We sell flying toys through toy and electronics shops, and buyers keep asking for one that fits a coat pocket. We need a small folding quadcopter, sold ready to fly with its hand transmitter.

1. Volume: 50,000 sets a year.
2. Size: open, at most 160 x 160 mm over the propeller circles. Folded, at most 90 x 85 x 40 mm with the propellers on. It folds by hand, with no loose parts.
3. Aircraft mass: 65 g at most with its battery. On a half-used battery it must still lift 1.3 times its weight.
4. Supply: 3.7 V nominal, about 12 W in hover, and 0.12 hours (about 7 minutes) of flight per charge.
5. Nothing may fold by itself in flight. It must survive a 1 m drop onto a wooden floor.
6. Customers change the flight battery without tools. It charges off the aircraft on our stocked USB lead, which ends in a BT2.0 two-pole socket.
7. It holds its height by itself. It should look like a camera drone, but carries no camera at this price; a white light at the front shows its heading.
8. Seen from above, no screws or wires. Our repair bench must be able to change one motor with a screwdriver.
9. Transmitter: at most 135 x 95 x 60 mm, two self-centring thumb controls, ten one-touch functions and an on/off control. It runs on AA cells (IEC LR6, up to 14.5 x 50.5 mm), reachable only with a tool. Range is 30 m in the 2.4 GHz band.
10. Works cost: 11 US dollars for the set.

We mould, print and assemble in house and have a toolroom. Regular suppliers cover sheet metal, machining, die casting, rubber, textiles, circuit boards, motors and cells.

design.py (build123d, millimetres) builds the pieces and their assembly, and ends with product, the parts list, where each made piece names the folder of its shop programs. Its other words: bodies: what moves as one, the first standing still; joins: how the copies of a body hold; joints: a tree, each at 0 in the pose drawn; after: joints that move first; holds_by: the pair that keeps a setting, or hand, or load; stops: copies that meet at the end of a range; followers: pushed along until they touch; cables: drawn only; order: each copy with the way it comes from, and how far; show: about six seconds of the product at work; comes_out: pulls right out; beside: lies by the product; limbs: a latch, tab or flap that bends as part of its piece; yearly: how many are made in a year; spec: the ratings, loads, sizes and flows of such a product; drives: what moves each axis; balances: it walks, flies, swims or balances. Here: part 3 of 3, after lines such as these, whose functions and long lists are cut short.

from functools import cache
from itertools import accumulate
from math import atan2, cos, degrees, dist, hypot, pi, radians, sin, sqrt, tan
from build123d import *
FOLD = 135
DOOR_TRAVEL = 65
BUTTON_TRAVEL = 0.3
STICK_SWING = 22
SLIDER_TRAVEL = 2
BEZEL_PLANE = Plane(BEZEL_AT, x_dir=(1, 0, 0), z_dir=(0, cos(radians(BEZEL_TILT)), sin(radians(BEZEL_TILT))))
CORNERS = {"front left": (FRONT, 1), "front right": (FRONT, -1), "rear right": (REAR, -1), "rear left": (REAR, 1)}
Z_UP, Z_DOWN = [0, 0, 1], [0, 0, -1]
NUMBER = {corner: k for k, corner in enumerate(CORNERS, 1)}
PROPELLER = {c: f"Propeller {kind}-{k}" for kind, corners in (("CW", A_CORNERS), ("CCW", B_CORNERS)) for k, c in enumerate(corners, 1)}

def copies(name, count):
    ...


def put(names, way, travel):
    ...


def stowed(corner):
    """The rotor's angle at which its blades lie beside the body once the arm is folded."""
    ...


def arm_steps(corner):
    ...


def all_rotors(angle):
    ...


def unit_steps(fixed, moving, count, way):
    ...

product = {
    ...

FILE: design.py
    "order": [
        {"put": ["Lower shell-1"]}, put("Battery tray-1", Z_UP, 18), put(copies("Tray screw", 2), Z_UP, 15),
        {"group": "electronics", "steps": [
            {"put": ["Flight board-1"]}, put(["Power switch-1", "Power plunger-1"], Z_UP, 5), put(copies("Motor socket", 4), Z_UP, 5),
            put("Antenna-1", Z_UP, 8), put("Barometer foam-1", Z_UP, 8)]},
        put("@electronics", Z_UP, 15), put(copies("Board screw", 4), Z_UP, 12),
        *[step for c in CORNERS for step in (arm_steps(c), put(f"@{c} arm", Z_UP, 30), put(f"Motor plug-{NUMBER[c]}", Z_UP, 5))],
        {"group": "nose", "steps": [{"put": ["Bezel-1"]}, put("Lens-1", BEZEL_PLANE.z_dir, 8)]}, put("@nose", -BEZEL_PLANE.y_dir, 25),
        {"group": "frame", "steps": [{"put": ["Upper frame-1"]}, put("Power button-1", [0, -1, 0], 6)]}, put("@frame", Z_UP, 20), put(copies("Pivot screw", 4), Z_DOWN, 15),
        put("Canopy-1", Z_UP, 15), put(copies("Canopy screw", 4), Z_DOWN, 25), put(list(PROPELLER.values()), Z_UP, 10),
        {"group": "plugs", "steps": [{"put": ["Battery socket-1"]}, put("Battery plug-1", [1, 0, 0], 6)]}, put("@plugs", Z_DOWN, 10),
        put("Battery-1", Z_DOWN, 12), put("Battery door-1", [0, 1, 0], DOOR_TRAVEL),
        put("Transmitter back-1", Z_UP, 10), put(["Plus contact-1", "Minus contact-1", *copies("Link contact", 2)], Z_DOWN, 22),
        {"group": "controls", "steps": [
            {"put": ["Transmitter board-1"]}, *unit_steps("Shoulder switch", "Shoulder plunger", 2, Z_DOWN), *unit_steps("Key switch", "Key plunger", 8, Z_UP),
            *unit_steps("Slide switch", "Slide knob", 1, Z_UP), *unit_steps("Stick module", "Stick lever", 2, Z_UP), put(["Lamp-1", "Transmitter antenna-1"], Z_UP, 5)]},
        put("@controls", Z_UP, 15), put(copies("Transmitter board screw", 4), Z_UP, 25), put(copies("Stick cap", 2), Z_UP, 15), put(copies("Key", 8), Z_UP, 6), put(copies("Shoulder key", 2), Z_UP, 10),
        put("Slider-1", Z_UP, 8), put("Transmitter front-1", Z_UP, 35), put(copies("Shell screw", 4), Z_DOWN, 28),
        put(copies("Cell", 3), Z_DOWN, 18), put("Cell cover-1", Z_DOWN, 6), put(copies("Cover screw", 2), Z_DOWN, 10),
    ],
    "show": [
        {"move": {f"{c} rotor": stowed(c) for c in CORNERS}, "seconds": 0.4},
        *[{"move": {f"{end} {side} fold": angle for side in ("left", "right")}, "seconds": 0.7} for end, angle in (("rear", FOLD), ("front", FOLD), ("front", 0), ("rear", 0))],
        {"move": {"power": BUTTON_TRAVEL, "slider": SLIDER_TRAVEL / 2}, "seconds": 0.2},
        {"move": {"power": 0}, "light": True, "seconds": 0.2},
        {"move": {"left stick.tilt": STICK_SWING, **all_rotors(720)}, "seconds": 1},
        {"move": {"left stick.tilt": 0, "right stick.lean": STICK_SWING, **all_rotors(2880)}, "seconds": 2, "steady": True},
    ],
    "beside": ["Transmitter back-1"],
    "spec": {"grams": 50 + 150, "volts": 3.7, "watts": 12, "run_hours": 0.12},
}
